**Kick-off: station service robot**

The railway's protection force wants a wheeled humanoid robot to patrol station platforms. It is to watch crowds, notice smoke, make announcements and show information to passengers. It should look like a uniformed officer, salute staff and greet passengers with joined palms.

**Volume and cost:** 12 a year, built in a small workshop with ordinary machines. This is a middle-priced product: cost matters, but a robot that fails on a platform costs us more.

**Size and mass**
- About 1,650 mm tall, so that people meet it face to face.
- At most 700 mm wide and 1,000 mm long, for doors and station lifts.
- At most 75 kg.

**Moving about**
- At least 0.7 m/s on the level.
- Accessible ramps of 1:12 and sills of 8 mm.
- An 8-hour shift without recharging, at an average draw of no more than 120 W.

**Arms:** allow for 0.3 kg at each hand. The hands need not grip.

**Safety**
- It must stop before a platform edge, whichever way it is travelling.
- Touching a foot or a bag low in front must stop it.
- Anyone beside it, and an attendant at a distance, must be able to stop it.
- One person must be able to push the stopped robot aside.

**Surroundings:** under the platform roof, so no direct rain, but brake dust and summer heat up to 45 °C.

**Upkeep:** station technicians must be able to change the battery, wheels and arm drives with hand tools.

The choice of layout, processes and suppliers is open. Please give every point above a verdict at the design review, including the ones we miss.

# The design

Coordinates: x to the robot's left, y to its rear, z up from the floor.

**1. What the platform asks of the drive**

I budget 65 kg, or 638 N.
- A 1:12 ramp takes 638/12 = 53 N of thrust.
- Two 60 W gearmotors give 8 N m each at the wheel. On 250 mm wheels that is 2 × 8/0.125 = 128 N rated, and twice that at peak.
- At 60 rpm the robot runs at π × 0.25 = 0.79 m/s.

**2. Staying upright when it brakes**

The simplest layout is two drive wheels with two castors under the tail. I estimate the centre of mass at 463 mm up and 74 mm behind the axle.
- The spring-applied brakes hold 2 × 10 N m, which is 160 N at the floor and a tipping moment of 160 × 0.463 = 74 N m.
- Weight alone resists with 638 × 0.074 = 47 N m, so the bare layout pitches forward.
- Rigid front castors would stop that, but they would lift the drive wheels off the floor at the foot of a ramp.

I therefore hang two 100 mm omni wheels on a sprung arm, 160 mm ahead of the axle. A stop screw sets them just touching a level floor, and they give way only above 295 N. They add 295 × 0.16 = 47 N m, so the tail lifts at 94 N m. With both arms level in front that falls to 94 − 2 × 7.3 = 79 N m, while the raised arms' higher centre of mass brings the brakes' 74 to about 78. That is too close on estimates, so these wheels must move further ahead.

The arm trails at 45 degrees, so a sill helps to lift it. Getting these wheels onto an 8 mm sill takes about 116 N of thrust. The arm lifts 13 mm to a firm stop.

**3. A spine that carries the load, and shells that don't**

Load-bearing printed shells would put every push through glued seams. An 80 × 80 mm aluminium profile carries the upper body instead.
- Pushed from the front at shoulder height, the robot tips at 638 × 0.373/1.254 = 190 N at the latest.
- The mast foot then sees 190 × 1.07 = 203 N m, or 2.5 kN on each of two M8 screws 40 mm from the other pair.
- The 10 mm foot plate sits on the two 5 mm steel drive brackets, so the upper body's weight goes straight to the drive wheels; the tipping moment goes on through the chassis to the tail castors.

The 6 mm steel chassis plate below ties brackets, castors and battery together.

**4. Eight hours low in the tail**

120 W for 8 hours is 960 Wh. Lead-acid cells at about 33 Wh/kg would weigh 29 kg and break the mass limit. A 25.6 V, 40 Ah lithium iron phosphate pack holds 1,024 Wh in 10 kg. It sits behind the axle, where its weight helps against forward tipping.

**5. Arms that can salute**

Each arm has shoulder pitch, shoulder roll, upper-arm twist, elbow and forearm twist. Without the upper-arm twist, the elbow cannot fold the hand to the brow while the arm is out to the side. I leave out a wrist bend; that saves a drive at the far end of each arm, and costs us the joined palms.

With the arm level and 0.3 kg at the palm, estimated link masses give these torques:

| Axis | Needed | Rated |
|---|---|---|
| Shoulder pitch and roll | 7.3 N m | 15 N m |
| Elbow | 1.9 N m | 6 N m |
| Upper-arm twist | 1.9 N m | 6 N m |
| Forearm twist | near zero, as the load lies on its axis | 1.5 N m |

The shoulder servo's output bearing sees about 12 N m of tilt and is rated for 60. The arm therefore hangs on a plain hub with no second bearing. Roll, elbow and head-tilt axes sit in forks, with the servo on one cheek and a 6802 bearing on the other. Of the arm drives, only those of shoulder pitch and roll have brakes.

**6. Seeing edges, people and smoke**

- A lidar looks out through an infrared-clear band above the base.
- The mast shades it astern, so three ultrasonic sensors cover the tail.
- Six edge sensors look down 33 degrees through open ports in the band, 480 mm up, and strike the floor 480/tan 33° = 740 mm away.
- The motors' rated thrust slows the robot at 128/65 = 2.0 m/s². A stop from full speed then rolls 0.79²/(2 × 2.0) = 156 mm, or about 195 mm with 50 ms of reaction time. I estimate 250 mm or more of warning. Down a 1:12 ramp only 128 − 53 = 75 N is left to slow it, and a stop takes about 310 mm: it must go slower there.
- A gas sensor, a depth camera and face cameras do the watching.
- The 10.1 inch screen is centred 1,168 mm up and leans back 18 degrees, for standing and seated readers.

**7. Stopping it, and moving it afterwards**

The rubber edge on the nose, the button on the back and a radio receiver all open a two-channel circuit. Either channel cuts the drives and the wheel brakes' coils. A spring-return key frees the wheels while it is held, and bars a restart.

**8. Shapes for twelve robots a year**

No mould pays at this volume.
- **Large shells:** printed PETG with 3 mm walls, split into sections that are bonded or screwed together, then filled and painted. PETG also stands the platform's heat better than PLA.
- **Small arm covers and hands:** tough resin, printed.
- **Brackets, forks and shelves:** laser-cut and bent sheet, or bent flat bar for the shoulder forks. The shoulder forks and their brackets are S355 steel; the elbow and head ones are aluminium.
- **Axles, hubs, tubes and pins:** turned. The axles' journals are ground, and the dowel holes in metal parts are reamed.
- **Band:** formed acrylic in three panes, so it comes off sideways around the switch panel's hood.

**9. Cables inside the joints**

Power and data climb the mast. Each arm has one chain of loose leads through the hollow servo shafts. A 6 mm slot in each fork's output cheek lets a servo go in with its lead already plugged. A fan in the back panel blows in through a filter, and air leaves through slots under the motors.

**Bought parts:** gearmotors, servos, wheels, castors, bearings, battery, screen, computer, sensors, converter, contactors, safety edge, loudspeakers, screws and inserts.

**Assembly**
1. Bolt the drive units, castors, power plate and battery tray to the chassis.
2. Raise the mast with its sprung arm, and set the stop screw.
3. Lower the bonded base shell over the mast; add battery, tail and wheel covers.
4. Fit shelves, lidar, computer, column and band.
5. Fit shoulder beam and neck, then the bench-built arms.
6. Close the chest; fit head and cap.

**Service**
- **Wheels:** the covers pull off their magnets, and four screws free each wheel.
- **Battery:** the tail comes off with two screws; the rear straps follow, and the pack slides back and lifts out.
- **Fork servos:** two jacking screws draw off the locating flange, and the servo slides out. At the shoulder, bonded plates still hide the covers' screws; they must be made removable before release.

**Check against the brief**

| Target | Verdict |
|---|---|
| About 1,650 mm tall | Met: 1,640 mm |
| 700 mm wide, 1,000 mm long | Met: about 620 mm over the arms, about 900 mm with the megaphone |
| 75 kg | Met on estimate: 65 kg; to be weighed |
| 0.7 m/s | Met: 0.79 m/s |
| 1:12 ramp, 8 mm sill | Thrust is enough for the ramp at rated torque, but an 8 mm sill takes the drive wheels about 23 N m, of 16 rated and 32 peak; grip to be tested |
| 8 hours, 120 W | Estimated 105 W, so 0.9 × 1,024/105 = 8.8 h; to be tested. At a full 120 W it is only 7.7 h |
| 0.3 kg at each hand | Met on torque, but not while the crowd current limit is on |
| Salute | Met: the fingertips come about 1,560 mm up, within about 50 mm of the cap's peak |
| Joined palms | Missed: only the fingertips meet |
| Edge stop | On the level 195 mm of an estimated 250; missed down a ramp at full speed (see 5 below); to be tested |
| Stop on touch, by hand and by radio | Missed for an upright suitcase and for toes; else provided, though the only button is on the back and the attendant's radio transmitter has still to be chosen; to be tested |
| Pushed aside by one person | To be tested: one hand holds a key about 390 mm up, and the gearing's drag must stay well below the 75 N that tips the robot |
| Dust and 45 °C | To be tested, once the temperature inside is worked out against the limits of battery and PETG |
| Hand-tool upkeep | Met in layout for battery and wheels, missed for the shoulder drives until the plates there come off (see 6 below); to be tried |
| Middle price | Not costed |
| 12 a year on ordinary machines | Processes chosen for it; to be tried |
| Watch crowds, notice smoke, announce, inform | Provided; to be tested |
| Look of an officer | Peaked cap, badge and stripes provided; yours to judge |

**Trade-offs and dangers**
- At the foot of a ramp the sprung wheels carry about 324 N and leave only some 100 N on the drive wheels.
- A side push of 638 × 0.158/1.254 = 80 N at shoulder height starts to tip the robot; from behind, 94/1.254 = 75 N lifts the tail, or (94 − 2 × 7.3)/1.254 = 63 N with both arms held out level in front.
- The safety edge sits behind the nose's bulge, 70 mm up. It meets low bags first, but toes slip under it, and a wall or upright suitcase meets the nose first and is left to lidar and sonar.
- After a touch at full speed the brakes take 0.79² × 65/(2 × 160) = 127 mm to stop the robot, and the nose wheels follow only about 50 mm behind the edge.
- The elbow forks are open and hard, so among people the controller limits current to what the arm's own weight needs.
- Without power, forearms and head sink against their gearing. Their pinch is still to be measured; if it can hurt, they need brakes.
- The base shell lifts off only after the upper body.

**To do next**

None of this is in the model that follows yet; 1 to 6 hold up its release.
1. Set the drive wheels further apart, within 700 mm, and the nose wheels further ahead; work out how far, and the arm's spring and travel, from a crowd's shove, a brake stop with both arms out, and the ramp's foot.
2. Bring the safety edge out ahead of the bulge and down to toe height, and slow the robot near people, so that it stops before its wheels reach a foot that the edge has touched.
3. Add a stop button in front, and choose the transmitter.
4. Cover the elbows with soft gaiters, then let the current limit carry the 0.3 kg too and measure the pinch.
5. Have the controller slow down on descents, so that it stops within the edge sensors' warning, and creep over a ramp's foot, where the brakes grip least, at a speed set by test.
6. Make the shoulder plates removable, so that hand tools reach the covers' screws beneath them.
7. Fit a battery of at least 960/0.9 = 1,067 Wh, or 42 Ah, plus what it will lose with age; check its room and mass.
8. Ask the buyer: do fingertips suffice, or is a bending drive in each wrist worth its cost?

design.py (build123d, millimetres) builds the pieces and their assembly, and ends with product, the parts list, where each made piece names the folder of its shop programs. Its other words: bodies: what moves as one, the first standing still; joins: how the copies of a body hold; joints: a tree, each at 0 in the pose drawn; stops: copies that meet at the end of a range; rolls: how it runs on the floor; springs: their two ends; cables: drawn only; order: each copy with the way it comes from, and how far; show: about six seconds of the product at work; along: threaded on before the wire is fixed; yearly: how many are made in a year; spec: the ratings, loads, sizes and flows of such a product; drives: what moves each axis; tools: tool points with their payload. Part 1 of 5:

FILE: design.py
"""A wheeled humanoid for platform patrol. x is its left, y its rear, z up."""
import math
from bisect import bisect
from collections import namedtuple
from functools import cache
from itertools import accumulate

from build123d import *


X, Y, Z = Vector(1, 0, 0), Vector(0, 1, 0), Vector(0, 0, 1)
SIDES = (1, -1)  # left, right
UP = (Align.CENTER, Align.CENTER, Align.MIN)
CUT, KEEP = Mode.SUBTRACT, Mode.INTERSECT
FAR = 900  # beyond any shell
WALL, BOND, GAP = 3, 0.1, 0.3  # shell wall, glue line, play of printed pieces
CLEAR, COARSE = {3: 3.4, 4: 4.5, 5: 5.5, 6: 6.6, 8: 9}, {3: 3.6, 4: 4.8, 6: 7}  # ISO 273 clearance holes
PITCH = {3: 0.5, 4: 0.7, 5: 0.8, 6: 1, 8: 1.25}
INSERT_L = 6  # heat-set inserts, M4
K5, TIGHT, SLIP = 0.01, 0.02, 0.03  # bearing journals; pressed seats; seats that are bonded with retaining compound
PORT, WASHER_T, WIDE_WASHER = 16, 1.6, {3: (3.2, 9, 0.8), 6: (6.4, 18, 1.6)}  # holes for grommets; ISO 7089 M6 and M8; ISO 7093
GASKET_T, SEAL = 1, 0.8  # rubber sheet, as cut and as squeezed
RUBBER_WASHER = (4.3, 9)  # spares the acrylic, and takes up the scatter of its drawn wall

# Body. Rows: height, half width, front, back, fullness of the front and of the back, y of the widest line.
BASE_ROWS = [
    (30, 187, -182, 550, 2.6, 4.4, 20), (75, 190, -204, 556, 2.4, 4.6, 20), (130, 190, -223, 558, 2.3, 4.6, 20),
    (205, 189, -231, 542, 2.4, 4.3, 20), (255, 187, -231, 504, 2.4, 3.7, 20), (290, 184, -228, 452, 2.4, 3.2, 20),
    (315, 181, -225, 385, 2.4, 2.8, 18), (335, 178, -222, 310, 2.4, 2.6, 15), (360, 174, -218, 258, 2.4, 2.6, 10),
    (410, 164, -209, 200, 2.5, 2.6, 5), (458, 154, -199, 153, 2.5, 2.8, 0)]
TORSO_ROWS = [
    (534, 146, -185, 143, 2.5, 2.8, 0), (580, 145, -169, 132, 2.4, 2.8, 0), (620, 145, -152, 128, 2.4, 2.8, 0),
    (680, 147, -133, 128, 2.3, 2.8, 0), (740, 150, -118, 137, 2.3, 2.8, 0), (820, 150, -107, 157, 2.3, 2.8, 0),
    (880, 142, -102, 154, 2.4, 2.8, 0), (930, 137, -99, 134, 2.7, 2.8, 0), (970, 136, -114, 121, 2.7, 2.8, 0),
    (1005, 138, -152, 116, 2.6, 2.8, 0), (1045, 145, -207, 115, 2.6, 2.8, 0), (1085, 153, -243, 117, 2.6, 2.8, 0),
    (1130, 162, -219, 118, 2.6, 2.8, 0), (1180, 172, -190, 117, 2.6, 2.8, 0), (1237, 182, -160, 112, 2.6, 2.8, 0),
    (1280, 182, -126, 100, 2.6, 2.7, 0), (1308, 168, -98, 86, 2.5, 2.5, 0), (1328, 128, -77, 74, 2.3, 2.3, 0),
    (1343, 72, -66, 66, 2, 2, 0)]
SKIRT_Z, BAND_Z, SHIN_Z, CHEST_TOP = BASE_ROWS[0][0], BASE_ROWS[-1][0], TORSO_ROWS[0][0], TORSO_ROWS[-1][0]
TAIL_RISE = (300, 6)  # the skirt lifts from this y, at this angle
AXLE_Y, WHEEL_D = 40, 250
ARCH_Z, ARCH_R, ARCH_X, ARCH_BLEND = 114, 160, 197, 75  # spring line, radius, face, reach of the swelling
ARCH_RIM, ARCH_T, ARCH_LEDGE, COVER_T = 22, 11, 4, 4
MAGNET_D, MAGNET_T, MAGNET_PROUD, MAGNET_ANGLES = 10, 3, 1.2, (5, 60, 120, 175)  # frame and cover lift off the wheel as one
STRIP_Z, STRIP_L, STRIP_H, STRIP_T = 84, 246, 30, 8
BUMPER_ROWS, BUMPER_END = [(70, 2), (72, 8), (77, 12), (91, 12), (96, 8), (98, 2)], (184, -143)  # height, stand-off
BUMPER_Z, BUMPER_GROOVE, BUMPER_PORT = 84, (250, 4, 9), 6  # the groove's span, width and floor; the hole for the lead
# Seams between prints: the tail unscrews; the others are bonded, then filled and top-coated over the whole shell
NOSE_SEAM, TAIL_SEAM, COLLAR_Z, COLUMN_Z = AXLE_Y, 300, 420, 620
SEAM_PINS, SEAM_PIN = {NOSE_SEAM: (178, 300), TAIL_SEAM: (174, 150)}, (6, 16)  # x and height of the dowels in each seam; their size
FLANGE_T, FLANGE_W, LIP_H = 4, 16, 7
NOSE_OPENING = [(196, 20), (196, 256), (174, 262), (144, 440)]  # inner edges of the seam flanges
TAIL_OPENING = [(166, 20), (162, 200), (142, 262), (85, 305)]
NOSE_LUG, SIDE_LUG, LUG_W, LUG_H = (118, -122), (131, 245), 22, 14
TAIL_SCREWS, TAIL_GRIP = (40, 516, 100), 6  # they go in from behind
PANEL_AT, PANEL_TILT, PANEL_W, PANEL_L, PANEL_RIM = (0, 229, 398), 48, 156, 132, 12
PANEL_OPENING, PANEL_ROW, PANEL_FITTINGS, PANEL_SCREWS = (110, 62), -12, (82, 30), (116, 68)
ISOLATOR_D, ISOLATOR_BODY, ISOLATOR_SCREWS = 50, (32, 34), 41
HOOD_W, HOOD_SIDE = 144, [(30, 9), (30, 48), (112, 44), (112, 38), (62, 9)]  # up the panel, and off it
LID_AT, LID_TILT, LID_W, LID_L, LID_T = (0, 412, 305), 19, 140, 140, 4
LID_OPENING, LID_PORT = (116, 96), 8
CLEAT_W, CLEAT_L, CLEAT_H, CLEAT_X = 34, 26, 9, 53
HORN_PIVOT, HORN_AT, HORN_DIP, HORN_FOOT = (0, 478, 299), (0, 411, 371), 12, 20
NOSE_SONAR_Z, FLOOR_CAMERA_Z, GAS_Z, KNEE_SONAR_Z = 282, 205, 567, 665
TAIL_SONAR_Z, TAIL_SONAR_STEP = 170, 6  # one astern, and one at each corner, so many points round the section
BARREL, SEAT_T = 16, 5  # M16 x 1 barrel of the panel-mounted sensors, and the wall at their seats
WINDOW_T, WINDOW_SCREW_Z, WINDOW_STEPS, WINDOW_POST = 2, 490, (3, 9, 11), (12, 9)  # each pane has two screws, so many points round from the back
# Edge sensors look out of open ports in the band, from hoods that close each port behind, at the floor 740 mm away. Each sees an edge 250 mm or more
# before a wheel meets it, and a stop takes 195. They stand below the lidar's plane
EDGE_STEPS, EDGE_Z, EDGE_DIP, EDGE_PORT, EDGE_SET, EDGE_HOOD = (4, 12, 17), 480, 33, 24, 18, (22, 28)  # set back along the beam; the hood's bore and outside
LINER_T, LINER_L, LINER_SLANT = 0.8, 14, 41  # matt black, so that a hood returns no light to its sensor
WAIST_Z, WAIST_SLOPE, WAIST_H = 1001, 10, 14
CHEST_PROFILE = [(-260, 500), (-260, 915), (-102, 915), (-102, 1006), (-181, 1083), (-131, 1240), (-70, 1326), (-70, 1400),
                 (108, 1400), (108, 1045), (200, 1000), (200, 500)]  # flats of pod, chin, screen, breast and back
CHEVRON = [(-3, 646), (10, 659), (26, 677), (44, 699), (51, 768), (59, 825), (67, 874), (82, 919), (100, 974), (108, 977), (108, 936), (94, 904),
           (79, 860), (72, 813), (67, 766), (60, 693), (52, 657), (36, 641), (24, 631), (10, 619), (-3, 608)]  # degrees round from the front, height
CHEVRON_T, CHEVRON_MIDDLE, CHEVRON_ENDS, CHEVRON_FOOT = 5, 52, (-118, 123), 80
SHIN_STRIPE, STRIPE_T, STRIPE_MIDDLE, STRIPE_FOOT = [(52.5, 655), (60.5, 691), (80, 536), (67, 536)], 3, 65, 100  # degrees round from the front, height
NAME_PLATE, NAME_PLATE_AT = (72, 25, 2), (-71, 28)  # on the breast
POD_OUTLINE, POD_T = [(110, 1005), (110, 972), (72, 970), (52, 944)], 8
SCREEN_W, SCREEN_H, SCREEN_T, SCREEN_UP = 230, 150, 6, 89  # a 10.1 inch LCD module with its touch glass; its centre, up the slope from the chin
PICTURE, SCREEN_BODY = (217, 136), (204, 124, 26)  # 16:10; the case of its electronics
VESA, SCREEN_POSTS = 75, (226, 60)  # VESA 75 mount
BEZEL_SIDE, BEZEL_SILL = 4, 14
DEPTH_UP, DEPTH_W, DEPTH_H, DEPTH_BODY, DEPTH_SCREWS = 48, 134, 36, (100, 22, 25), 45
SOCKET_ROWS = [(125, 1230, 88), (172, 1249, 65), (197, 1254, 56)]  # shoulder socket: x, height of the centre, radius
BACK_Z, BACK_W, BACK_H, BACK_SCREWS = 1135, 164, 160, (148, 144)  # back panel
CHEST_POSTS, CHEST_TIES = [(128, 1168), (128, 1140)], [(118, 1052), (100, 1308)]
WAIST_LUGS, WAIST_LUG_Z = (140, 134), 925
DOOR_AT, DOOR_W, DOOR_H, DOOR_SCREWS, DOOR_GRIP = (0, 108, 765), 170, 250, (148, 218), 5  # door to the computer and the control board
NECK_R, NECK_RIB, NECK_RIBS, NECK_FOOT = 61, 11, 12, 1346
COLLAR_ROWS, COLLAR_TAB, TAB_R = [(CHEST_TOP, 76), (1350, 76), (1361, 66)], (44, -82, 1310), 16  # height, radius; the tab's width, front and foot

# Head. Rows: y, half width, top, crease of the cheek, half width and height of the jaw.
HEAD_ROWS = [(-138, 55, 1557, 1460, 40, 1378), (-116, 64, 1561, 1460, 46, 1384), (-80, 80, 1566, 1461, 60, 1399), (-50, 86, 1569, 1449, 68, 1414),
             (2, 88, 1574, 1464, 74, 1444), (14, 88, 1572, 1474, 76, 1462), (38, 87, 1556, 1484, 77, 1471),
             (78, 82, 1546, 1496, 72, 1484), (96, 68, 1530, 1502, 60, 1491)]
FACE_AT, FACE_LEAN = (0, -121, 1470), 5
FACE_OUTLINE = [(50, 84), (54, -8), (43, -72), (22, -84)]
EYE_X, EYE_UP, CAMERA_UP, THERMAL_UP = 31, 56, 9, -49
CAP_AT, CAP_TILT = (0, -38, 1571), 5
CAP_ROWS = [(0, 81, -98, 93, 0), (22, 81, -98, 93, 0), (30, 85, -105, 96, 3), (38, 93, -114, 101, 7), (46, 96, -118, 103, 9),
            (54, 93, -115, 100, 10), (60, 76, -96, 84, 10)]  # height, half width, front, back, rake
PEAK_REACH, PEAK_DROOP, PEAK_T, STRAP_Z, STRAP_H, STRAP_END, BUTTON_Y = 146, 3, 9, 16.5, 11, -45, -38
KEEPER_W, KEEPER_T, KEEPER_X = 8, 3.2, 57  # the slides on the cap's strap
CREST_W, CREST_H, CREST_AT = 26, 22, (0, -106, 21)
HEAD_POSTS = (72, 40)
HUB_Y, HUB_PAD, ROOF_PORT = 38, (88, 24, 5), (64, 26, -8)  # under the cap: the USB hub's pad, and the opening for the leads with its y

# Axes
ARM_X, ARM_Y, SHOULDER_Z, ELBOW_DROP, ELBOW_AHEAD, TILT_Z = 264, -4, 1254, 264, 9, 1478
PITCH_RANGE, ROLL_RANGE, TWIST_RANGE, ELBOW_RANGE, WRIST_RANGE = (-30, 150), (0, 100), (-90, 90), (0, 120), (-105, 105)
PAN_RANGE, TILT_RANGE = (-90, 90), (-20, 20)

# Geared servos, bought: diameter, length, pilot, output, bore, then circle and thread of output, front and rear holes.
Servo = namedtuple("Servo", "d length pilot out bore out_pcd front_pcd rear_pcd m")
BIG, MID, SMALL = Servo(70, 54, 52, 44, 12, 28, 61, 48, 4), Servo(56, 44, 42, 34, 10, 21, 49, 40, 3), Servo(44, 36, 38, 34, 10, 21, 0, 34, 3)
SERVO_NOSE, SERVO_THREAD = 8, 12  # from the output face to the mounting face; depth of the tapped holes
BAY, BAY_SOCKET, BAY_RECESS = 12, 13, 8  # the cable bay across a servo's back: width and depth; its inner socket from the axis, its outer one from the rim
PILOT, PILOT_DEPTH, PILOT_BORE = 14, 3, 10  # the centring recess of each output, and the bore of the ring that stands in it
DOWEL_L, FLANGE_DOWEL_L, DOWEL_DEPTH, DRILL_POINT = 8, 10, 4.5, 118  # a dowel of the screws' size clocks each output and carries its torque
IDLER = (15, 24, 5)  # bearing 6802
PIN_FLANGE, PIN_T, PIN_PCD, PIN_BORE, LEAD_IN = 34, 2.5, 26, 10, 0.5
FLANGE_BUSH_L = 8  # nylon, in the bore of a pilot flange
YOKE_T, YOKE_BEND, PLATE_T, PLATE_BEND, YOKE_PLAY = 4, 5, 5, 7, 1  # sheet of the yokes and of the brackets
LEAD_SLOT = 6  # opens the pilot hole of a yoke's cheek, for the lead that is already plugged into the servo and hangs from its hollow shaft
SHOULDER_SPAN, HINGE_SPAN = BIG.length + PLATE_T + YOKE_PLAY, MID.length + PLATE_T + YOKE_PLAY
SHOULDER_REACH, SHOULDER_W, SHOULDER_TIP, SHOULDER_DROP = 63, 50, 20, 58  # roll axis to the hub, width, roll axis to the ends and to the twist servo
HINGE_RISE, HINGE_W, ELBOW_REACH, ELBOW_W, ELBOW_TIP = 50, 40, 47, 44, 21  # elbow axis to the arm tube, to the forearm servo and to the yoke's ends
COVER_SCREWS, CHEEK_SCREWS, CHEEK_GRIP, ELBOW_SCREW_DROP, CABLE_PORT = (-28, 15), 17.5, 6.5, 24, (-46, 12)
TUBE_D, TUBE_WAIST, TUBE_BORE, TUBE_FLOOR, TUBE_END, TUBE_PCD, TUBE_SET = 40, 33, 28, 10, 14, 34, 5
TUBE_L = ELBOW_DROP - SHOULDER_DROP - MID.length - HINGE_RISE
WRIST_PILOT = 3
WRIST_D, WRIST_NECK, WRIST_T, SPIGOT_D, SPIGOT_L, SPIGOT_SCREW = 52, 6, 6, 20, 24, 15

# Arm covers, from the roll axis, the elbow axis or the top of an arm tube
FORK_ROWS = [(-65, 44, 44, 2), (-56, 50, 45, 2.4), (-40, 54, 46, 2.8), (0, 54, 46, 2.8), (22, 51, 46, 2.6), (46, 34, 44, 2.4)]  # x, half depth, half height, fullness
FORK_R, FORK_FACE, BADGE_L, BADGE_H, BADGE_T, BADGE_END, BADGE_RIM = 46, 51, 60, 46, 2, 18, (1, 4)  # the rim begins and ends so far from the plate
KNUCKLE_ROWS, KNUCKLE_R = [(-68, 44, 2), (-47, 45, 2.5), (0, 46, 4), (46, 46, 4)], 44  # height, half size, fullness
KNUCKLE_SCREWS = (36, -58)
ARM_R, SLEEVE_T, TWIST_RING_H, SLEEVE_L, ELBOW_RING_H = 40, 2.5, 28, 107, 14
ELBOW_R, ELBOW_TIES, CHEEK_R, CHEEK_FOOT, CROOK = 32, [(7, 35), (18, 35)], 38, 49, 29  # CROOK: half the angle left between the folded links
RING_RELIEF = 4  # a chamfer under the elbow ring's crook, for the cheeks of the folded elbow
CHEEK_ROWS = [(-49, 41, 41, 2, 9), (-30, 42, 44, 2.5, 5), (0, 43, 48, 3, 5), (40, 41, 48, 3, 5)]  # height, half width, half depth, fullness, y
FOREARM_ROWS, CUFF_H, CUFF_BEAD = [(21, ARM_R), (-10, ARM_R), (-45, 38), (-80, 32), (-112, 27)], 12, 4  # height, radius
CUFF_BEVEL = 3  # all round, so that the cuff clears the folded elbow at any twist of the forearm
PALM_ROWS = [(0, 24, 24, 0), (-14, 21, 27, -1), (-36, 17, 35, -2), (-58, 14, 38, -1), (-72, 11, 37, 0)]  # height, half thickness, half width, y
FINGERS, FINGER_R = [(-27, 60), (-9, 66), (9, 61), (27, 48)], 8.5  # y, length
THUMB = [(-3, -16, -20, 14), (-6, -50, -46, 11), (-8, -68, -76, 9)]  # joints: x, y, z, radius

# Chassis and frame
CHASSIS_Z, CHASSIS_T, CHASSIS_OUTLINE = 69, 6, [(102, -52), (102, -138), (134, -138), (134, 130), (142, 170), (142, 500)]
TONGUE_W, TONGUE_TOP, TONGUE_BEND = 120, 114, 8  # bent up at the rear, for the tail's screws
BRACKET_X, BRACKET_IN, BRACKET_L, BRACKET_TOP, BRACKET_BEND, BRACKET_SCREWS = 131, 85, 160, 175, 5, (102, 58)
SHAFT_SLOT = 22  # with its hub off, a gearmotor slides out to the rear
MOTOR_SQUARE, MOTOR_L, MOTOR_PCD, MOTOR_SHAFT, MOTOR_REACH, MOTOR_PILOT = 80, 126, 94, 15, 38, 7  # 80 mm gearhead flange
KEY, KEY_L, KEY_AT = 5, 20, 22  # DIN 6885 A 5 x 5 x 20
WHEEL_BEARING, WHEEL_SEATS = (25, 47, 12), (11, 29)  # 6005; where each begins, from the motor's face
WHEEL_HOUSING, BEARING_FLOAT = (60, 110, 8), 0.2  # body, flange, flange thickness; the inboard bearing stands clear of its shoulder
AXLE_FROM, AXLE_COLLAR, AXLE_FLANGE, AXLE_FACE, AXLE_PILOT, WHEEL_PCD = 7.5, 31, (64, 7), 52, (30, 4), 48
CLIP_GROOVE, CLIP_T = 23.9, 1.2  # DIN 471 for a 25 shaft
WHEEL_W, WHEEL_FROM, WHEEL_DISC = 42, 16, 6
CASTOR_D, CASTOR_TRAIL, CASTOR_PLATE, CASTOR_HOLES, CASTOR_T, TAIL_CASTOR = 50, 23, 60, 48, 3, (106, 464)
NOSE_WHEEL_D, NOSE_WHEEL_W, NOSE_WHEEL_Y, NOSE_SLEEVE = 100, 38, -120, (8, 12, 42)  # the sleeve's bore, outside and length
NOSE_ROLLERS, ROLLER_D, ROLLER_L = 9, 19, 21  # in each of two rows
NOSE_LINK, NOSE_SWING = 42, 16  # the pivot lies so far ahead of the axle and above it; the wheels lift 13, which the foot of a 1:12 ramp asks for
NOSE_ARM_W, NOSE_WEB, NOSE_WEB_TOP, NOSE_EAR, NOSE_PLAY = 98, (44, 92), -12, 12, 0.5  # from the pivot
PIVOT_BUSH, PIVOT_RING = (12, 14, 7, 20, 1), (8, 12, 10)  # bore, seat, length, flange and its thickness; bore, outside, length
Spring = namedtuple("Spring", "wire outer coils free fitted")
NOSE_SPRING, SPRING_Y, POST_D, POST_TIP, STOP_SLOT = Spring(3.5, 40, 9.5, 150, 95), 68, 30, 12, (14, 10)  # 182 N as fitted, 245 N at the stop
HANGER_W, HANGER_SCREWS, BEND_RELIEF = 50, (40, 28), 8
BATTERY, BATTERY_Y, TRAY_T, TRAY_LIP, STRAP_X, STRAP_W, STRAP_FOOT = (236, 170, 175), 381, 2, 24, 70, 40, 24
CLAW_L, PAD_T, PAD_SQUEEZE, BATTERY_SLIDE = 36, 3, 1, 38  # with the tail and the rear straps off, the battery slides back and lifts out
MAST, MAST_SLOTS, MAST_FOOT, FOOT_T, MAST_TOP, MAST_CORE, MAST_THREAD = 80, 40, 185, 10, 1190, 6.8, 20  # 80 x 80 profile, slot 8
SLOT_OUTLINE, MAST_HOLLOW = [(4, 0), (4, 4.5), (10, 4.5), (10, 7), (4.5, 12.2)], [(37, 7), (32, 7), (25, 13), (13, 13), (13, 25), (7, 32), (7, 37)]
SLOT_LIP = SLOT_OUTLINE[1][1]
BEAM_X, BEAM_W, BEAM_APRON, APRON_W, APRON_Y = 150, 92, 64, 280, -57
BRIDGE_X, BRIDGE_FOOT, BRIDGE_TOP, BRIDGE_W, BRIDGE_SCREWS = 52, 94, 1282, 66, (82, 20)
FOOT_OUTLINE, FOOT_VENTS = [(42, -174), (42, -84), (80, -46), (118, -46), (118, 118)], (24, 80)  # its tongue carries the nose arm
HEAD_PLATE, BEAM_PORT_X = (88, 56), 110
SHELF_T, SHELF_BEND, DECK_Z, DECK_W, DECK_REACH, LIDAR_Y, LIDAR_HOLES = 3, 3, 476, 78, 178, -140, 62
WAIST_SHELF, SHELF_LEG = (160, 78), 44
TRAY_W, TRAY_L, TRAY_Z, TRAY_SCREWS = 150, 250, 745, 230
Unit = namedtuple("Unit", "w l h m upper lower top")  # a bought box with an ear at each side: its screws, and its sockets at each end and on top
COMPUTER, ROUTER, AMPLIFIER, CONVERTER = Unit(112, 112, 54, 3, 5, 4, 0), Unit(78, 50, 26, 3, 0, 2, 0), Unit(78, 50, 26, 3, 0, 4, 0), Unit(74, 56, 30, 4, 2, 0, 0)
WHEEL_DRIVER, CONTACTOR, FUSE = Unit(110, 70, 32, 4, 0, 2, 2), Unit(40, 44, 52, 4, 0, 0, 3), Unit(40, 24, 24, 4, 0, 0, 2)
RADIO, USB_HUB = Unit(100, 44, 22, 3, 0, 0, 1), Unit(56, 22, 10, 3, 0, 4, 1)
EAR, EAR_T, SOCKET = 7, 2, (11, 7, 2)
POWER_PLATE_Y, POWER_PLATE_W, POWER_PLATE_TOP, POWER_PLATE_TOE = 124, 240, 260, 270  # it faces the battery, and is reached when that is out
POWER_PLATE_SCREWS, MOTOR_PORTS = [(108, 166), (108, 261)], (53, 110)
DRIVER_AT, CONTACTORS_AT, CONVERTER_AT = (-46, 217), [(48, 217), (95, 217)], (72, 36)  # the converter stands beside the mast, its sockets outward
POWER_AT, RADIO_AT, FUSE_AT = (-38, 189), (66, 189), (104, 189)  # on the plate's upright, seen from behind
COMPUTER_Z, CONTROL_Z, APRON_UNITS = 792, 687, (58, 1155)
POWER_BOARD, CONTROL_BOARD, BOARD_EDGE, BOARD_T, STANDOFF_L = (156, 130), (140, 84), 5, 1.6, 10
PLUG_PEG, PEG_D = (8, -3), 3  # Molex Mega-Fit header, four ways
FILTER = (64, 7, 3)  # across, high, and under its screws. The fan blows in through it, so the body's openings let only clean air out
SPEAKER, SPEAKER_HOLES, SPEAKER_AT, FAN, FAN_HOLES, FAN_AT, STOP_AT = 66, 53, (-35, -27), 60, 50, (36, -27), (0, 40)


# ---------------------------------------------------------------- ways to sketch and place

def frame(point, way=Z, across=None):
    """A plane at a point, square to a direction."""
    way = Vector(way)
    return Plane(Vector(point), across or (X if abs(way.normalized().X) < 0.9 else Y), way)


def at(point, way=Z, across=None):
    return frame(point, way, across).location


def circle_of(pcd, count=4, start=45):
    return [(pcd / 2 * math.cos(a := math.radians(start + 360 * k / count)), pcd / 2 * math.sin(a)) for k in range(count)]


def grid_of(w, l):
    return [(i * w / 2, j * l / 2) for i in SIDES for j in SIDES]


def both(points):
    """An outline's left half, and its mirror image."""
    return [*points, *((-x, y) for x, y in reversed(points))]


def polygon(points, radius=0):
    face = Face(Wire.make_polygon([Vector(*p) for p in points]))
    face = face if face.normal_at().Z > 0 else Face(Wire.make_polygon([Vector(*p) for p in reversed(points)]))
    return face.fillet_2d(radius, face.vertices()) if radius else face


def rounded(w, l, radius):
    return polygon([(w / 2, l / 2), (-w / 2, l / 2), (-w / 2, -l / 2), (w / 2, -l / 2)], radius)


def prism(plane, face, start, end):
    return Solid.extrude(plane.offset(start) * face, plane.z_dir * (end - start))


def rod(plane, d, start, end, spot=(0, 0)):
    return Solid.make_cylinder(d / 2, abs(end - start), Plane(plane.from_local_coords((*spot, min(start, end))), plane.x_dir, plane.z_dir))


def block(xs, ys, zs):
    return Solid.make_box(*(abs(b - a) for a, b in (xs, ys, zs)), Plane((min(xs), min(ys), min(zs))))


def holes(plane, spots, d, depth, sunk=0):
    """Drills the part in hand from a plane; sunk is the diameter of a 90 degree countersink."""
    tools = [rod(plane, d, -depth, 0, spot) for spot in spots]
    add(tools, mode=CUT)
    if sunk:
        add([Solid.make_cone(sunk / 2, 0, sunk / 2, Plane(plane.from_local_coords(spot), plane.x_dir, -plane.z_dir)) for spot in spots], mode=CUT)


def chamfered(profile):
    """The points (diameter, z) of a profile that is given by corners (diameter, z, chamfer)."""
    points = []
    for before, here, after in zip(profile[-1:] + profile[:-1], profile, profile[1:] + profile[:1]):
        corner, edge = Vector(here[0] / 2, here[1]), here[2] if len(here) > 2 else 0
        points += [corner + (Vector(p[0] / 2, p[1]) - corner).normalized() * edge for p in (before, after)] if edge else [corner]
    return [(2 * p.X, p.Y) for p in points]


def turned(profile):
    return Solid.revolve(Plane.XZ * Face(Wire.make_polygon([(d / 2, z) for d, z in chamfered(profile)])), 360, Axis.Z)


def bent(path, thickness, radius):
    """The section of a sheet with square bends; the sheet lies to the left of the path."""
    path = [Vector(*p) for p in path]
    lefts = [Z.cross((b - a).normalized()) for a, b in zip(path, path[1:])]
    other = [p + n * thickness for p, n in zip(path, [lefts[0], *(a + b for a, b in zip(lefts, lefts[1:])), lefts[-1]])]
    face = polygon([(p.X, p.Y) for p in path + other[::-1]])
    for k in range(1, len(path) - 1):
        inner, outer = (other[k], path[k]) if lefts[k - 1].cross(lefts[k]).Z > 0 else (path[k], other[k])
        for corner, r in ((inner, radius), (outer, radius + thickness)):
            face = face.fillet_2d(r, [face.vertices().sort_by_distance(corner)[0]])
    return face


def paddle(radius, root, left, right):
    """A lug's outline: a circle about the origin, and the tangents to two corners at y = root."""
    ends = []
    for x, turn in ((right, 1), (left, -1)):
        a = math.atan2(root, x) + turn * math.copysign(math.acos(radius / math.hypot(x, root)), -root)
        ends.append(Vector(radius * math.cos(a), radius * math.sin(a)))
    tip, a, b = Vector(0, math.copysign(radius, -root)), Vector(right, root), Vector(left, root)
    face = Face(Wire([Edge.make_line(b, a), Edge.make_line(a, ends[0]), Edge.make_three_point_arc(ends[0], tip, ends[1]), Edge.make_line(ends[1], b)]))
    return face if face.normal_at().Z > 0 else -face


# ---------------------------------------------------------------- sculpted skins

def oval(half, front, back, n_front=2.0, n_back=2.0, mid=0, count=8):
    """Points round a section, from the middle of its back. n: 2 is an ellipse, 4 nearly square."""
    points = []
    for k in range(4 * count):
        c, s = math.cos(a := math.pi / 2 * (1 + k / count)), math.sin(a)
        n, reach = (n_back, back - mid) if s > 0 else (n_front, mid - front)
        r = (abs(c) ** n + abs(s) ** n) ** (-1 / n)
        points.append(Vector(half * r * c, mid + reach * r * s))
    return points


def loop(points, plane):
    return Wire([Edge.make_spline([plane.from_local_coords(p) for p in points], periodic=True, parameters=list(range(len(points) + 1)))])


def blend(rows, z):
    """The sizes at any height, on curves that pass through the rows and never overshoot them."""
    k = min(max(bisect([r[0] for r in rows], z) - 1, 0), len(rows) - 2)
    h = rows[k + 1][0] - rows[k][0]
    t, sizes = (z - rows[k][0]) / h, []
    for i in range(1, len(rows[0])):
        rates = [(rows[j + 1][i] - rows[j][i]) / (rows[j + 1][0] - rows[j][0]) for j in (max(k - 1, 0), k, min(k + 1, len(rows) - 2))]
        p, q = (2 * a * b / (a + b) if a * b > 0 else 0 for a, b in zip(rates, rates[1:]))
        sizes.append((1 + 2 * t) * (1 - t) ** 2 * rows[k][i] + t * (1 - t) ** 2 * h * p + t * t * (3 - 2 * t) * rows[k + 1][i] + t * t * (t - 1) * h * q)
    return sizes


def base_section(z):
    """The bell and its tail, which swell out to the wheel arches."""
    points = []
    for p in oval(*blend(BASE_ROWS, z), count=16):
        t = min(max(1 - (math.hypot(p.Y - AXLE_Y, max(z - ARCH_Z, 0)) - ARCH_R + 8) / ARCH_BLEND, 0), 1)
        points.append(Vector(p.X + (math.copysign(ARCH_X - 2, p.X) - p.X) * t * t * (3 - 2 * t), p.Y))
    return points


def torso_section(z):
    return oval(*blend(TORSO_ROWS, z), count=10)


def band_section(z):
    t = (z - BAND_Z) / (SHIN_Z - BAND_Z)
    return oval(*(a + (b - a) * t for a, b in zip(BASE_ROWS[-1][1:], TORSO_ROWS[0][1:])), count=10)


def contour(section, z, grow=0):
    """The outline at a height, of the surface that lies so far outside the skin."""
    here, low, high = section(z), section(z - 2), section(z + 2)
    points = []
    for k, p in enumerate(here):
        out = (here[(k + 1) % len(here)] - here[k - 1]).cross(Z).normalized()
        points.append(p + out * grow * math.hypot(1, (high[k] - low[k]).dot(out) / 4))
    return loop(points, Plane.XY.offset(z))


@cache
def skin(section, z0, z1, count, grow=0):
    """A smooth solid between two heights; its sections crowd where the surface lies flat."""
    fine = [z0 + (z1 - z0) * k / 200 for k in range(201)]
    outlines = [section(z) for z in fine]
    run = [0, *accumulate(math.hypot(fine[1] - z0, 0.5 * max((q - p).length for p, q in zip(a[::4], b[::4]))) for a, b in zip(outlines, outlines[1:]))]
    levels = [fine[min(bisect(run, run[-1] * k / count + 1e-9) - 1, 200)] for k in range(count + 1)]
    return Solid.make_loft([contour(section, z, grow) for z in levels])


def slab(section, z0, z1, grow):
    return Solid.extrude(Face(contour(section, z0, grow)), Z * (z1 - z0))


def layer(z0, z1):
    return block((-FAR, FAR), (-FAR, FAR), (z0, z1))


def front_seat(rows, z, proud=1):
    """A plane on the front centre line, parallel to the skin."""
    low, here, high = (blend(rows, z + step)[1] for step in (-5, 0, 5))
    return frame((0, here, z), (0, -10, high - low)).offset(proud)


def seat_on(section, z, k, proud=0):
    """A plane parallel to the skin, at the k-th point round a section from the middle of its back."""
    low, here, high = (section(z + step) for step in (-5, 0, 5))
    return frame(here[k] + Z * z, (along := here[k + 1] - here[k - 1]).cross(high[k] - low[k] + Z * 10), along).offset(proud)


def edge_seat(port):
    """The plane that an edge sensor sits on, behind its port."""
    beam = port.x_dir.cross(Z).rotate(Axis((0, 0, 0), port.x_dir), EDGE_DIP)
    return frame(port.origin - beam * EDGE_SET, beam, port.x_dir)


def slope(a, b, up):
    """A plane on the flat between two corners of the chest's profile, so far up from the first."""
    a, b = Vector(0, *a), Vector(0, *b)
    along = (b - a).normalized()
    return frame(a + along * up, X.cross(along))


def leaning(point, degrees):
    """A plane that faces up and to the rear; its y runs up the slope."""
    return frame(point, (0, math.sin(math.radians(degrees)), math.cos(math.radians(degrees))), -X)


PANEL, LID = leaning(PANEL_AT, PANEL_TILT), leaning(LID_AT, LID_TILT)
SCREEN, DEPTH = slope(*CHEST_PROFILE[4:6], SCREEN_UP), slope(*CHEST_PROFILE[3:5], DEPTH_UP)
BREAST = slope(*CHEST_PROFILE[5:7], 0)
BACK, DOOR = frame((0, CHEST_PROFILE[8][0], BACK_Z), Y, -X), frame(DOOR_AT, Y, -X)
WAIST = frame((0, 0, WAIST_Z), Z.rotate(Axis.X, WAIST_SLOPE))
FACE = frame(FACE_AT, (-Y).rotate(Axis.X, FACE_LEAN))
CAP = frame(CAP_AT, Z.rotate(Axis.X, CAP_TILT))
NOSE_SEATS = [front_seat(BASE_ROWS, z) for z in (NOSE_SONAR_Z, FLOOR_CAMERA_Z)]
TAIL_SEATS = [seat_on(base_section, TAIL_SONAR_Z, k * TAIL_SONAR_STEP, 1) for k in (-1, 0, 1)]
EDGE_PORTS, WINDOW_SEATS = ([seat_on(band_section, z, s * k) for s in SIDES for k in steps] for z, steps in ((EDGE_Z, EDGE_STEPS), (WINDOW_SCREW_Z, WINDOW_STEPS)))
BUMPER_SEAT = front_seat(BASE_ROWS, BUMPER_Z, BOND)
GAS_SEAT, KNEE_SEAT = front_seat(TORSO_ROWS, GAS_Z), front_seat(TORSO_ROWS, KNEE_SONAR_Z)
BASE_AT, COLUMN_AT = at((0, 0, 0), X, Z), at((0, 0, 0), -Y, Z)
CHEVRON_AT = {side: at((0, 0, 0), (-Y).rotate(Axis.Z, side * CHEVRON_MIDDLE), Z) for side in SIDES}
STRIPE_AT = {side: at((0, 0, 0), (-Y).rotate(Axis.Z, side * STRIPE_MIDDLE), Z) for side in SIDES}
ARCH = frame((ARCH_X, AXLE_Y, ARCH_Z), X)
LID_SCREWS = [(s * CLEAT_X, v) for v in (10 - LID_L / 2, LID_L / 2 + 10) for s in SIDES]
PANEL_SPOTS = [(u, v + PANEL_ROW) for u, v in grid_of(*PANEL_SCREWS)]
MAGNET_SPOTS = [((r := ARCH_R - 13) * math.cos(math.radians(a)), r * math.sin(math.radians(a))) for a in MAGNET_ANGLES]
LUG_SPOTS = both([NOSE_LUG, SIDE_LUG])
TAIL_SEAT, TAIL_SPOTS = frame((0, *TAIL_SCREWS[1:]), Y), [(s * TAIL_SCREWS[0], 0) for s in SIDES]
DECK_TOP = CHASSIS_Z + CHASSIS_T


# ---------------------------------------------------------------- base shell and its trim

def arch(inset, sill):
    """The wheel arch's outline about its centre."""
    r = ARCH_R - inset
    return paddle(r, SKIRT_Z + sill - ARCH_Z, -r + 6, r - 6)


def base_skin(grow=0):
    return skin(base_section, SKIRT_Z - 4, BAND_Z + 4, 32, grow)


@cache
def base_shell():
    """The whole base, before it is parted into five prints."""
    with BuildPart() as room:
        add(base_skin(-WALL))
        for y, opening in ((NOSE_SEAM, NOSE_OPENING), (TAIL_SEAM, TAIL_OPENING)):  # flanges at the seams
            plane = frame((0, y, 0), -Y)
            add(prism(plane, rounded(FAR, 2 * COLLAR_Z, 0) - polygon(both(opening)), -FLANGE_T, FLANGE_T), mode=CUT)
            add([rod(plane, 16, -SEAM_PIN[1] / 2 - 3, SEAM_PIN[1] / 2 + 3, spot) for spot in both([SEAM_PINS[y]])], mode=CUT)
        for z0, z1 in ((COLLAR_Z - FLANGE_T, COLLAR_Z + FLANGE_T), (BAND_Z - FLANGE_T, BAND_Z + 1)):
            add(layer(z0, z1) - slab(base_section, z0 - 1, z1 + 1, -FLANGE_W), mode=CUT)
        for x, y in LUG_SPOTS:  # lugs with a gusset to the wall; their inserts stand proud, on the chassis
            out = -Y if y < 0 else X * math.copysign(1, x)
            add(prism(frame((x, y, DECK_TOP + BOND), out.cross(Z), out), polygon([(-9, 0), (90, 0), (90, LUG_H + 99), (-9, LUG_H)]), -LUG_W / 2, LUG_W / 2), mode=CUT)
        add([rod(TAIL_SEAT, WIDE_WASHER[6][1] + 8, 0, 60, spot) for spot in TAIL_SPOTS], mode=CUT)
        add(prism(PANEL, rounded(PANEL_W + 2 * WALL, PANEL_L + 2 * WALL, 18), -9, 60), mode=CUT)
        add(prism(LID, Pos(0, 12) * rounded(LID_W + 2 * WALL, LID_L + 24 + 2 * WALL, 14), -9, 60), mode=CUT)
        add([rod(seat, 36, -SEAT_T - 1, 10) for seat in NOSE_SEATS + TAIL_SEATS], mode=CUT)
    with BuildPart() as shell:
        add(base_skin())
        add(layer(SKIRT_Z, BAND_Z), mode=KEEP)
        for plane, outline in ((PANEL, rounded(PANEL_W, PANEL_L, 16)), (LID, Pos(0, 12) * rounded(LID_W, LID_L + 24, 12))):  # flat seats
            add(prism(plane, outline, -30, 0))
            add(prism(plane, outline, 0, 30), mode=CUT)
        add([rod(seat, d, -WALL, 0) for seat, d in zip(NOSE_SEATS + TAIL_SEATS, (24, 34, 24, 24, 24))])
        add(room.part, mode=CUT)
        for side in (ARCH, frame((-ARCH_X, AXLE_Y, ARCH_Z), -X, -Y)):
            add(prism(side, arch(1, 0), -2 * WALL, 0))
            add(prism(side, arch(ARCH_RIM + 4, -10), -25, 1), mode=CUT)
            holes(side, MAGNET_SPOTS, MAGNET_D + 0.2, MAGNET_PROUD + MAGNET_T)
            holes(side, MAGNET_SPOTS, MAGNET_D + 2, MAGNET_PROUD)
        add(prism(frame((0, TAIL_RISE[0], SKIRT_Z), Z.rotate(Axis.X, TAIL_RISE[1])), rounded(FAR, FAR, 0), -60, 0), mode=CUT)
        add(prism(PANEL, Pos(0, PANEL_ROW) * rounded(*PANEL_OPENING, 8), -30, 1), mode=CUT)
        add(prism(LID, rounded(*LID_OPENING, 10), -30, 1), mode=CUT)
        holes(PANEL, PANEL_SPOTS, 5, INSERT_L + 1)
        holes(LID, LID_SCREWS, 5, INSERT_L + 1)
        holes(frame((0, 0, DECK_TOP), -Z), [(x, -y) for x, y in LUG_SPOTS], 7, 11)
        holes(TAIL_SEAT.offset(TAIL_GRIP), TAIL_SPOTS, COARSE[6], TAIL_GRIP)
        holes(TAIL_SEAT.offset(TAIL_GRIP + 60), TAIL_SPOTS, WIDE_WASHER[6][1] + 1, 60)
        for y, spot in SEAM_PINS.items():
            holes(frame((0, y - SEAM_PIN[1] / 2 - 0.5, 0), -Y), both([spot]), SEAM_PIN[0] + GAP, SEAM_PIN[1] + 1)
        holes(BUMPER_SEAT.offset(1), [(0, 0)], BUMPER_PORT, 2 * WALL)
        for seat in NOSE_SEATS + TAIL_SEATS:
            holes(seat.offset(1), [(0, 0)], BARREL + 0.4, 12)
            holes(seat.offset(-SEAT_T), [(0, 0)], 30, 6)
    return shell.part


def base_print(y0, y1):
    """Lying along x, with its left side up."""
    laid = BASE_AT.inverse()
    with BuildPart() as section:
        add(laid * base_shell())
        add(laid * block((-FAR, FAR), (y0, y1), (0, COLLAR_Z)), mode=KEEP)
    return section.part


def make_base_nose():
    return base_print(-FAR, NOSE_SEAM)


def make_base_middle():
    return base_print(NOSE_SEAM, TAIL_SEAM)


def make_base_tail():
    return base_print(TAIL_SEAM + GAP, FAR)


def window_lip(z0, z1):
    """A lip that stands inside the lidar window."""
    outside, inside = (contour(band_section, z1, -WINDOW_T - 0.6 - wall) for wall in (0, WALL))
    return Solid.extrude(Face(outside, [inside]), Z * (z0 - z1))


def band_skin(grow, z0, z1):
    return Solid.make_loft([contour(band_section, z, grow) for z in (z0, z1)])


def collar_half(y0, y1):
    (wide, deep), behind = WINDOW_POST, -WINDOW_T - BOND
    ports, seats = ([plane for plane in planes if y0 < plane.origin.Y < y1] for planes in (EDGE_PORTS, WINDOW_SEATS))
    with BuildPart() as hoods:
        for port in ports:
            add(rod(edge_seat(port), EDGE_HOOD[1], -SEAT_T, 2 * EDGE_SET))
            add(prism(frame(port.origin, Z, port.x_dir), rounded(EDGE_HOOD[0] - 4, EDGE_HOOD[1], 0), BAND_Z - 2 - EDGE_Z, 0))
        add(band_skin(-WINDOW_T - GAP, BAND_Z - FLANGE_T, SHIN_Z), mode=KEEP)
    with BuildPart() as collar:
        add(base_shell())
        add(layer(COLLAR_Z, FAR), mode=KEEP)
        add(window_lip(BAND_Z - 1, BAND_Z + LIP_H))
        add(block((-FAR, FAR), (y0, y1), (0, FAR)), mode=KEEP)
        add(hoods.part)
        for seat in map(edge_seat, ports):
            add(rod(seat, EDGE_HOOD[0], 0, EDGE_SET + 8), mode=CUT)
            holes(seat, [(0, 0)], BARREL + 0.4, SEAT_T)
        for seat in seats:  # posts for the window's screws
            add(prism(seat, paddle(wide / 2, BAND_Z - 2 - WINDOW_SCREW_Z, -wide / 2, wide / 2), behind - deep, behind))
            holes(seat.offset(behind), [(0, 0)], 5, deep)
    return collar.part


def make_base_collar_front():
    return collar_half(-FAR, NOSE_SEAM)


def make_base_collar_rear():
    return collar_half(NOSE_SEAM, FAR)


WINDOW_PANES = {"front": ((-FAR, FAR), (-FAR, -GAP), -Y), "left": ((GAP, FAR), (GAP, FAR), X), "right": ((-FAR, -GAP), (GAP, FAR), -X)}  # x, y, and the way it draws off


def window_pane(name):
    """The band's front half, or a rear quarter, which passes the panel's hood sideways."""
    with BuildPart() as window:
        add(band_skin(0, BAND_Z + GAP, SHIN_Z - GAP))
        add(band_skin(-WINDOW_T, BAND_Z - 1, SHIN_Z + 1), mode=CUT)
        for seat, d in window_holes(name):
            holes(seat.offset(WINDOW_T), [(0, 0)], d, 4 * WINDOW_T)
        add(block(*WINDOW_PANES[name][:2], (0, FAR)), mode=KEEP)
    return window.part


def window_holes(name):
    (x0, x1), (y0, y1), _ = WINDOW_PANES[name]
    return [(seat, d) for seats, d in ((EDGE_PORTS, EDGE_PORT), (WINDOW_SEATS, CLEAR[5])) for seat in seats if x0 < seat.origin.X < x1 and y0 < seat.origin.Y < y1]


def make_lidar_window_front():
    return window_pane("front")


def make_lidar_window_left():
    return window_pane("left")


def make_lidar_window_right():
    return window_pane("right")


def make_port_liner():
    """On an edge sensor's seat; its slanted end stands just inside the band."""
    outside = EDGE_HOOD[0] - 2 * BOND
    with BuildPart() as liner:
        add(make_ring(outside - 2 * LINER_T, outside, 0, 2 * LINER_L))
        split(bisect_by=frame((0, 0, LINER_L), Z.rotate(Axis.X, -LINER_SLANT)), keep=Keep.BOTTOM)
    return liner.part


def make_arch_frame():
    with BuildPart() as rim:
        extrude(arch(0, 0), ARCH_T)
        add(prism(Plane.XY, arch(ARCH_RIM, ARCH_RIM - 4), ARCH_LEDGE, ARCH_T), mode=CUT)
        fillet(rim.faces().sort_by(Axis.Z)[-1].outer_wire().edges(), 8)
        fillet(rim.faces().sort_by(Axis.Z)[-1].inner_wires()[0].edges(), 2.5)
        add(prism(Plane.XY, arch(ARCH_RIM + 18, ARCH_RIM + 4), 0, ARCH_T), mode=CUT)
        holes(Plane.XY.offset(MAGNET_T - MAGNET_PROUD), MAGNET_SPOTS, MAGNET_D + 0.2, MAGNET_T)
    return rim.part


def make_wheel_cover():
    with BuildPart() as cover:
        extrude(arch(ARCH_RIM + 0.5, ARCH_RIM - 3.5), COVER_T)
    return cover.part


def make_side_strip():
    with BuildPart() as strip:
        with BuildSketch():
            SlotOverall(STRIP_L, STRIP_H)
        extrude(amount=STRIP_T)
        fillet(strip.faces().sort_by(Axis.Z)[-1].edges(), STRIP_T - 2)
    return strip.part


def make_bumper():
    """A rubber safety edge with its end caps, as it lies on the nose: a foot or a bag opens both channels of the stop circuit."""
    low, high, (span, wide, floor) = BUMPER_ROWS[0][0], BUMPER_ROWS[-1][0], BUMPER_GROOVE
    with BuildPart() as bumper:
        add(Solid.make_loft([contour(base_section, z, grow) for z, grow in BUMPER_ROWS], ruled=True))
        add(block((-FAR, FAR), (-FAR, BUMPER_END[1] + 16), (0, FAR)), mode=KEEP)
        groove = prism(frame((0, 0, BUMPER_Z), -Y), rounded(span, wide, 0), 0, FAR)
        add(groove - Solid.make_loft([contour(base_section, z, floor) for z in (BUMPER_Z - wide, BUMPER_Z + wide)]), mode=CUT)
        for side in SIDES:  # the tips are cut square to the skin
            tip = [(-30 * side, low - 1), (0, high - 11), (0, high + 1), (60 * side, high + 1), (60 * side, low - 1)]
            add(prism(frame((side * BUMPER_END[0], BUMPER_END[1], 0), (side, -1, 0), (1, side, 0)), polygon(tip), -30, 30), mode=CUT)
        add(base_skin(BOND), mode=CUT)
    return bumper.part


def make_panel_frame():
    with BuildPart() as rim:
        extrude(rounded(PANEL_W, PANEL_L, 16), 9)
        chamfer(rim.faces().sort_by(Axis.Z)[-1].edges(), 3)
        add(prism(Plane.XY, rounded(PANEL_W - 2 * PANEL_RIM, PANEL_L - 2 * PANEL_RIM, 6), 0, 9), mode=CUT)
    return rim.part


def make_panel_hood():
    with BuildPart() as hood:
        with BuildSketch(Plane.YZ):
            add(polygon(HOOD_SIDE, 2))
        extrude(amount=HOOD_W / 2, both=True)
        add(block((6 - HOOD_W / 2, HOOD_W / 2 - 6), (HOOD_SIDE[0][0] + WALL, PANEL_L / 2 - PANEL_RIM), (0, HOOD_SIDE[2][1] - WALL)), mode=CUT)
    return hood.part


def gasket(outline, opening, screws):
    with BuildPart() as seal:
        extrude(outline - opening, GASKET_T)
        holes(Plane.XY.offset(GASKET_T), screws, CLEAR[4], GASKET_T)
    return seal.part


def make_lid_gasket():
    return gasket(Pos(0, 12) * rounded(LID_W - 1, LID_L + 23, 12), rounded(*LID_OPENING, 10), LID_SCREWS)


def make_panel_gasket():
    return gasket(rounded(PANEL_W - 2 * PANEL_RIM - 1, PANEL_L - 2 * PANEL_RIM - 1, 6), Pos(0, PANEL_ROW) * rounded(*PANEL_OPENING, 8), PANEL_SPOTS)


def make_tail_lid():
    pivot = LID.offset(SEAL).to_local_coords(Vector(HORN_PIVOT))
    with BuildPart() as lid:
        extrude(rounded(LID_W, LID_L, 12), LID_T)
        chamfer(lid.faces().sort_by(Axis.Z)[-1].edges(), 1)
        for side in SIDES:  # clevis for the megaphone
            ear = frame((side * HORN_FOOT / 2, pivot.Y, pivot.Z), X)
            add(prism(ear, paddle(9, 1 - pivot.Z, 2 - LID_L / 2 - pivot.Y, 44), *sorted((0, side * 8))))
        holes(frame((HORN_FOOT, pivot.Y, pivot.Z), X), [(0, 0)], CLEAR[6], 2 * HORN_FOOT)
        holes(Plane.XY.offset(LID_T), LID_SCREWS[:2], CLEAR[4], LID_T)
        holes(Plane.XY.offset(LID_T), [(0, 0)], LID_PORT, LID_T)  # the megaphone's lead, in a grommet
    return lid.part


def make_lid_cleat():
    with BuildPart() as cleat:
        with Locations((0, -4, 0)):
            Box(CLEAT_W, CLEAT_L, CLEAT_H, align=UP)
        chamfer(cleat.faces().sort_by(Axis.Z)[-1].edges(), 2)
        add(block((-CLEAT_W, CLEAT_W), (-CLEAT_L, GAP - 10), (0, LID_T)), mode=CUT)
        holes(Plane.XY.offset(CLEAT_H), [(0, 0)], CLEAR[4], CLEAT_H)
        holes(Plane.XY.offset(CLEAT_H), [(0, 0)], 8.2, CLEAT_H - LID_T)
    return cleat.part


# ---------------------------------------------------------------- column and chest

def column_skin(grow=0):
    return skin(torso_section, SHIN_Z - 4, WAIST_Z + 50, 26, grow)


def chest_skin(grow=0):
    return skin(torso_section, WAIST_Z - 40, CHEST_TOP + (grow < 0), 28, grow)


def chest_flats(inset=0):
    corners = [Vector(*p) for p in CHEST_PROFILE]
    inward = [(b - a).normalized().cross(Z) for a, b in zip(corners, corners[1:] + corners[:1])]
    moved = [p + (a + b) * (inset / (1 + a.dot(b))) for p, a, b in zip(corners, inward[-1:] + inward, inward)]
    return prism(Plane.YZ, polygon([(p.X, p.Y) for p in moved]), -FAR, FAR)


def waist_layer(low, high):
    return prism(WAIST, rounded(FAR, FAR, 0), low, high)

@cache
def column_shell():
    """Shin ring, column and waist ring in one."""
    with BuildPart() as room:
        add(column_skin(-WALL))
        add(chest_flats(WALL), mode=KEEP)
        for z0, z1 in ((SHIN_Z - 1, SHIN_Z + FLANGE_T), (COLUMN_Z - FLANGE_T, COLUMN_Z + FLANGE_T)):  # flanges, sloped above to print without support
            edge = contour(torso_section, z0 - 1, -12)
            add(layer(z0, z1 + 16) - Solid.make_loft([edge, Pos(0, 0, z1 - z0 + 1) * edge, contour(torso_section, z1 + 17, 1)], ruled=True), mode=CUT)
        add(waist_layer(-WAIST_H / 2 - FLANGE_T, WAIST_H) - prism(Plane.XY, Pos(0, 6) * rounded(236, 190, 70), COLUMN_Z, CHEST_TOP), mode=CUT)
        for x, y in grid_of(*WAIST_LUGS):  # lugs that stand on the waist shelves
            add(block((x - 9, x + 9), (y - math.copysign(9, y), 3 * y), (WAIST_LUG_Z, WAIST_LUG_Z + 12)), mode=CUT)
        for x, z in grid_of(*DOOR_SCREWS):  # lugs for the door
            add(DOOR.location * block((x - math.copysign(8, x), 3 * x), (z - 8, z + 8), (-10, -BOND)), mode=CUT)
        add([rod(seat, 36, -SEAT_T - 1, 10) for seat in (GAS_SEAT, KNEE_SEAT)], mode=CUT)
    with BuildPart() as shell:
        add(column_skin())
        add(chest_flats(), mode=KEEP)
        add(layer(SHIN_Z, CHEST_TOP), mode=KEEP)
        add([rod(KNEE_SEAT, 24, -WALL, -BOND), prism(GAS_SEAT, rounded(58, 24, 11), -WALL - 2, 0)])
        add(room.part, mode=CUT)
        for seat in (GAS_SEAT, KNEE_SEAT):
            holes(seat.offset(1), [(0, 0)], BARREL + 0.4, 12)
            holes(seat.offset(BOND - SEAT_T), [(0, 0)], 30, 6)
        add(prism(DOOR, rounded(DOOR_W, DOOR_H, 12), 0, FAR), mode=CUT)
        holes(DOOR, grid_of(*DOOR_SCREWS), 5, INSERT_L + 1)
        holes(Plane.XY.offset(WAIST_LUG_Z + 12), grid_of(*WAIST_LUGS), CLEAR[4], 12)  # wide, for M3 screws on washers
    return shell.part


def make_shin_ring():
    with BuildPart() as ring:
        add(column_shell())
        add(layer(0, COLUMN_Z), mode=KEEP)
        add(window_lip(SHIN_Z - LIP_H, SHIN_Z + 1))
    return ring.part


def make_column():
    """Lying along x, with its front up."""
    laid = COLUMN_AT.inverse()
    with BuildPart() as column:
        add(laid * column_shell())
        add(laid * layer(COLUMN_Z, CHEST_TOP), mode=KEEP)
        add(laid * waist_layer(-WAIST_H / 2, FAR), mode=CUT)
    return column.part


def make_column_door():
    spots = grid_of(*DOOR_SCREWS)
    with BuildPart() as room:
        add(DOOR.to_local_coords(column_skin(-WALL)))
        add([rod(Plane.XY, 14, -1, FAR, spot) for spot in spots], mode=CUT)
    with BuildPart() as door:
        extrude(rounded(DOOR_W - 4 * GAP, DOOR_H - 4 * GAP, 12), FAR)
        add(DOOR.to_local_coords(column_skin()), mode=KEEP)
        add(room.part, mode=CUT)
        holes(Plane.XY.offset(DOOR_GRIP), spots, COARSE[4], DOOR_GRIP)
        holes(Plane.XY.offset(DOOR_GRIP + FAR), spots, 9, FAR)
    return door.part


def make_waist_ring():
    with BuildPart() as ring:
        add(WAIST.to_local_coords(column_shell() & waist_layer(-WAIST_H / 2, WAIST_H / 2)))
    return ring.part


def on_column(degrees, z):
    """The point of the skin so far round from the front."""
    half, front, back, n_front, n_back, _ = blend(TORSO_ROWS, z)
    way = (-Y).rotate(Axis.Z, degrees)
    reach, n = (back, n_back) if way.Y > 0 else (front, n_front)
    return way * (abs(way.X / half) ** n + abs(way.Y / reach) ** n) ** (-1 / n) + Z * z


@cache
def make_chevron_left():
    """A raised gold stripe, lying along x, with its edges square to the skin."""
    laid = CHEVRON_AT[1].inverse()
    rays = [Axis(on_column(a, z), (on_column(a + 2, z) - on_column(a - 2, z)).cross(on_column(a, z + 8) - on_column(a, z - 8))).located(laid) for a, z in CHEVRON]
    outlines = [Wire.make_polygon([ray.intersect(Plane.XY.offset(reach)) for ray in rays]) for reach in (72, 160)]
    with BuildPart() as trim:
        add(laid * column_skin(CHEVRON_T))
        add(Solid.make_loft(outlines, ruled=True), mode=KEEP)
        add(laid * block((BOND, FAR), (-FAR, FAR), (0, CHEST_TOP)), mode=KEEP)
        add(laid * column_skin(BOND), mode=CUT)
        add(block((0, CHEST_TOP), CHEVRON_ENDS, (CHEVRON_FOOT, FAR)), mode=KEEP)  # blunt tips, and a flat for the printer's bed
    return trim.part


def make_chevron_right():
    with BuildPart() as trim:
        add(make_chevron_left())
        mirror(about=Plane.XZ, mode=Mode.REPLACE)
    return trim.part


@cache
def make_shin_stripe_left():
    """The gold stripe from the chevron down to the band, lying along x."""
    laid = STRIPE_AT[1].inverse()
    corners = [(laid * Pos(on_column(a, z))).position for a, z in SHIN_STRIPE]
    with BuildPart() as trim:
        add(laid * column_skin(STRIPE_T))
        add(prism(Plane.XY, polygon([(p.X, p.Y) for p in corners]), STRIPE_FOOT, FAR), mode=KEEP)
        add(laid * column_skin(BOND), mode=CUT)
    return trim.part


def make_shin_stripe_right():
    with BuildPart() as trim:
        add(make_shin_stripe_left())
        mirror(about=Plane.XZ, mode=Mode.REPLACE)
    return trim.part


def make_name_plate():
    with BuildPart() as plate:
        extrude(rounded(*NAME_PLATE[:2], 2), NAME_PLATE[2])
    return plate.part


def make_waist_pod():
    with BuildPart() as pod:
        extrude(polygon(both([(x, z - WAIST_Z) for x, z in POD_OUTLINE]), 5), POD_T)
        chamfer(pod.faces().sort_by(Axis.Z)[-1].edges(), 3)
    return pod.part


def shoulder_socket(side, inset=0):
    return Solid.make_loft([Wire.make_circle(r - inset, frame((side * (x - inset), ARM_Y, z), X)) for x, z, r in SOCKET_ROWS])


@cache
def chest_shell():
    """Both halves of the chest in one."""
    seam, posts, ties = frame((0, ARM_Y, 0), -Y), both(CHEST_POSTS), both(CHEST_TIES)
    with BuildPart() as room:
        add(chest_skin(-WALL))
        add(chest_flats(WALL), mode=KEEP)
        add([shoulder_socket(side, WALL) for side in SIDES])
        add([rod(seam, 14, ARM_Y - APRON_Y + PLATE_T, FAR, spot) for spot in posts], mode=CUT)
        add([rod(seam, 15, -FAR, FAR, spot) for spot in ties], mode=CUT)
        add([rod(SCREEN, 12, -SCREEN_BODY[2], 1, spot) for spot in grid_of(*SCREEN_POSTS)], mode=CUT)
        add(prism(BACK, rounded(BACK_W + 2 * WALL, BACK_H + 2 * WALL, 10), -9, 20), mode=CUT)
    with BuildPart() as shell:
        add(chest_skin())
        add(chest_flats(), mode=KEEP)
        add([shoulder_socket(side) for side in SIDES])
        add(prism(BACK, rounded(BACK_W, BACK_H, 8), -9, 0))
        add(room.part, mode=CUT)
        add(waist_layer(-FAR, WAIST_H / 2 + GAP), mode=CUT)
        add(rod(Plane.XY, 2 * NECK_R + 4, CHEST_TOP - 40, CHEST_TOP + 5), mode=CUT)
        add(rod(frame((0, ARM_Y, SHOULDER_Z), X), BIG.out + 6, -FAR, FAR) - block((-BEAM_X, BEAM_X), (-FAR, FAR), (0, 2 * FAR)), mode=CUT)
        add(prism(SCREEN, rounded(SCREEN_BODY[0] + 1, SCREEN_BODY[1] + 1, 3), -10, 1), mode=CUT)
        add(prism(DEPTH, rounded(DEPTH_W - 8 + 2 * GAP, DEPTH_H - 6 + 2 * GAP, 14), -10, 1), mode=CUT)
        add(prism(BACK, rounded(BACK_W - 12, BACK_H - 32, 6), -12, 1), mode=CUT)
        holes(BACK, grid_of(*BACK_SCREWS), 5, INSERT_L + 1)
        holes(SCREEN.offset(INSERT_L + 3 - SCREEN_BODY[2]), grid_of(*SCREEN_POSTS), 5, INSERT_L + 3)
        holes(frame((0, APRON_Y - PLATE_T, 0), Y, -X), posts, 5, INSERT_L + 3)
        holes(seam.offset(INSERT_L + 3), ties, 5, INSERT_L + 3)
        holes(seam, ties, COARSE[4], 6)
        holes(seam.offset(-6), ties, 9, FAR)
    return shell.part


def chest_half(y0, y1):
    with BuildPart() as half:
        add(chest_shell())
        add(block((-FAR, FAR), (y0, y1), (0, 2 * FAR)), mode=KEEP)
    return half.part


def make_chest_front():
    return chest_half(-FAR, ARM_Y)


def make_chest_back():
    return chest_half(ARM_Y, FAR)


def make_screen_bezel():
    with BuildPart() as bezel:
        with BuildSketch():
            with Locations((0, -BEZEL_SILL / 2)):
                RectangleRounded(SCREEN_W + 2 * BEZEL_SIDE, SCREEN_H + BEZEL_SILL, 2)
            with Locations((0, 1)):
                Rectangle(SCREEN_W + 2 * GAP, SCREEN_H + 2 + 2 * GAP, mode=CUT)
        extrude(amount=SCREEN_T)
    return bezel.part
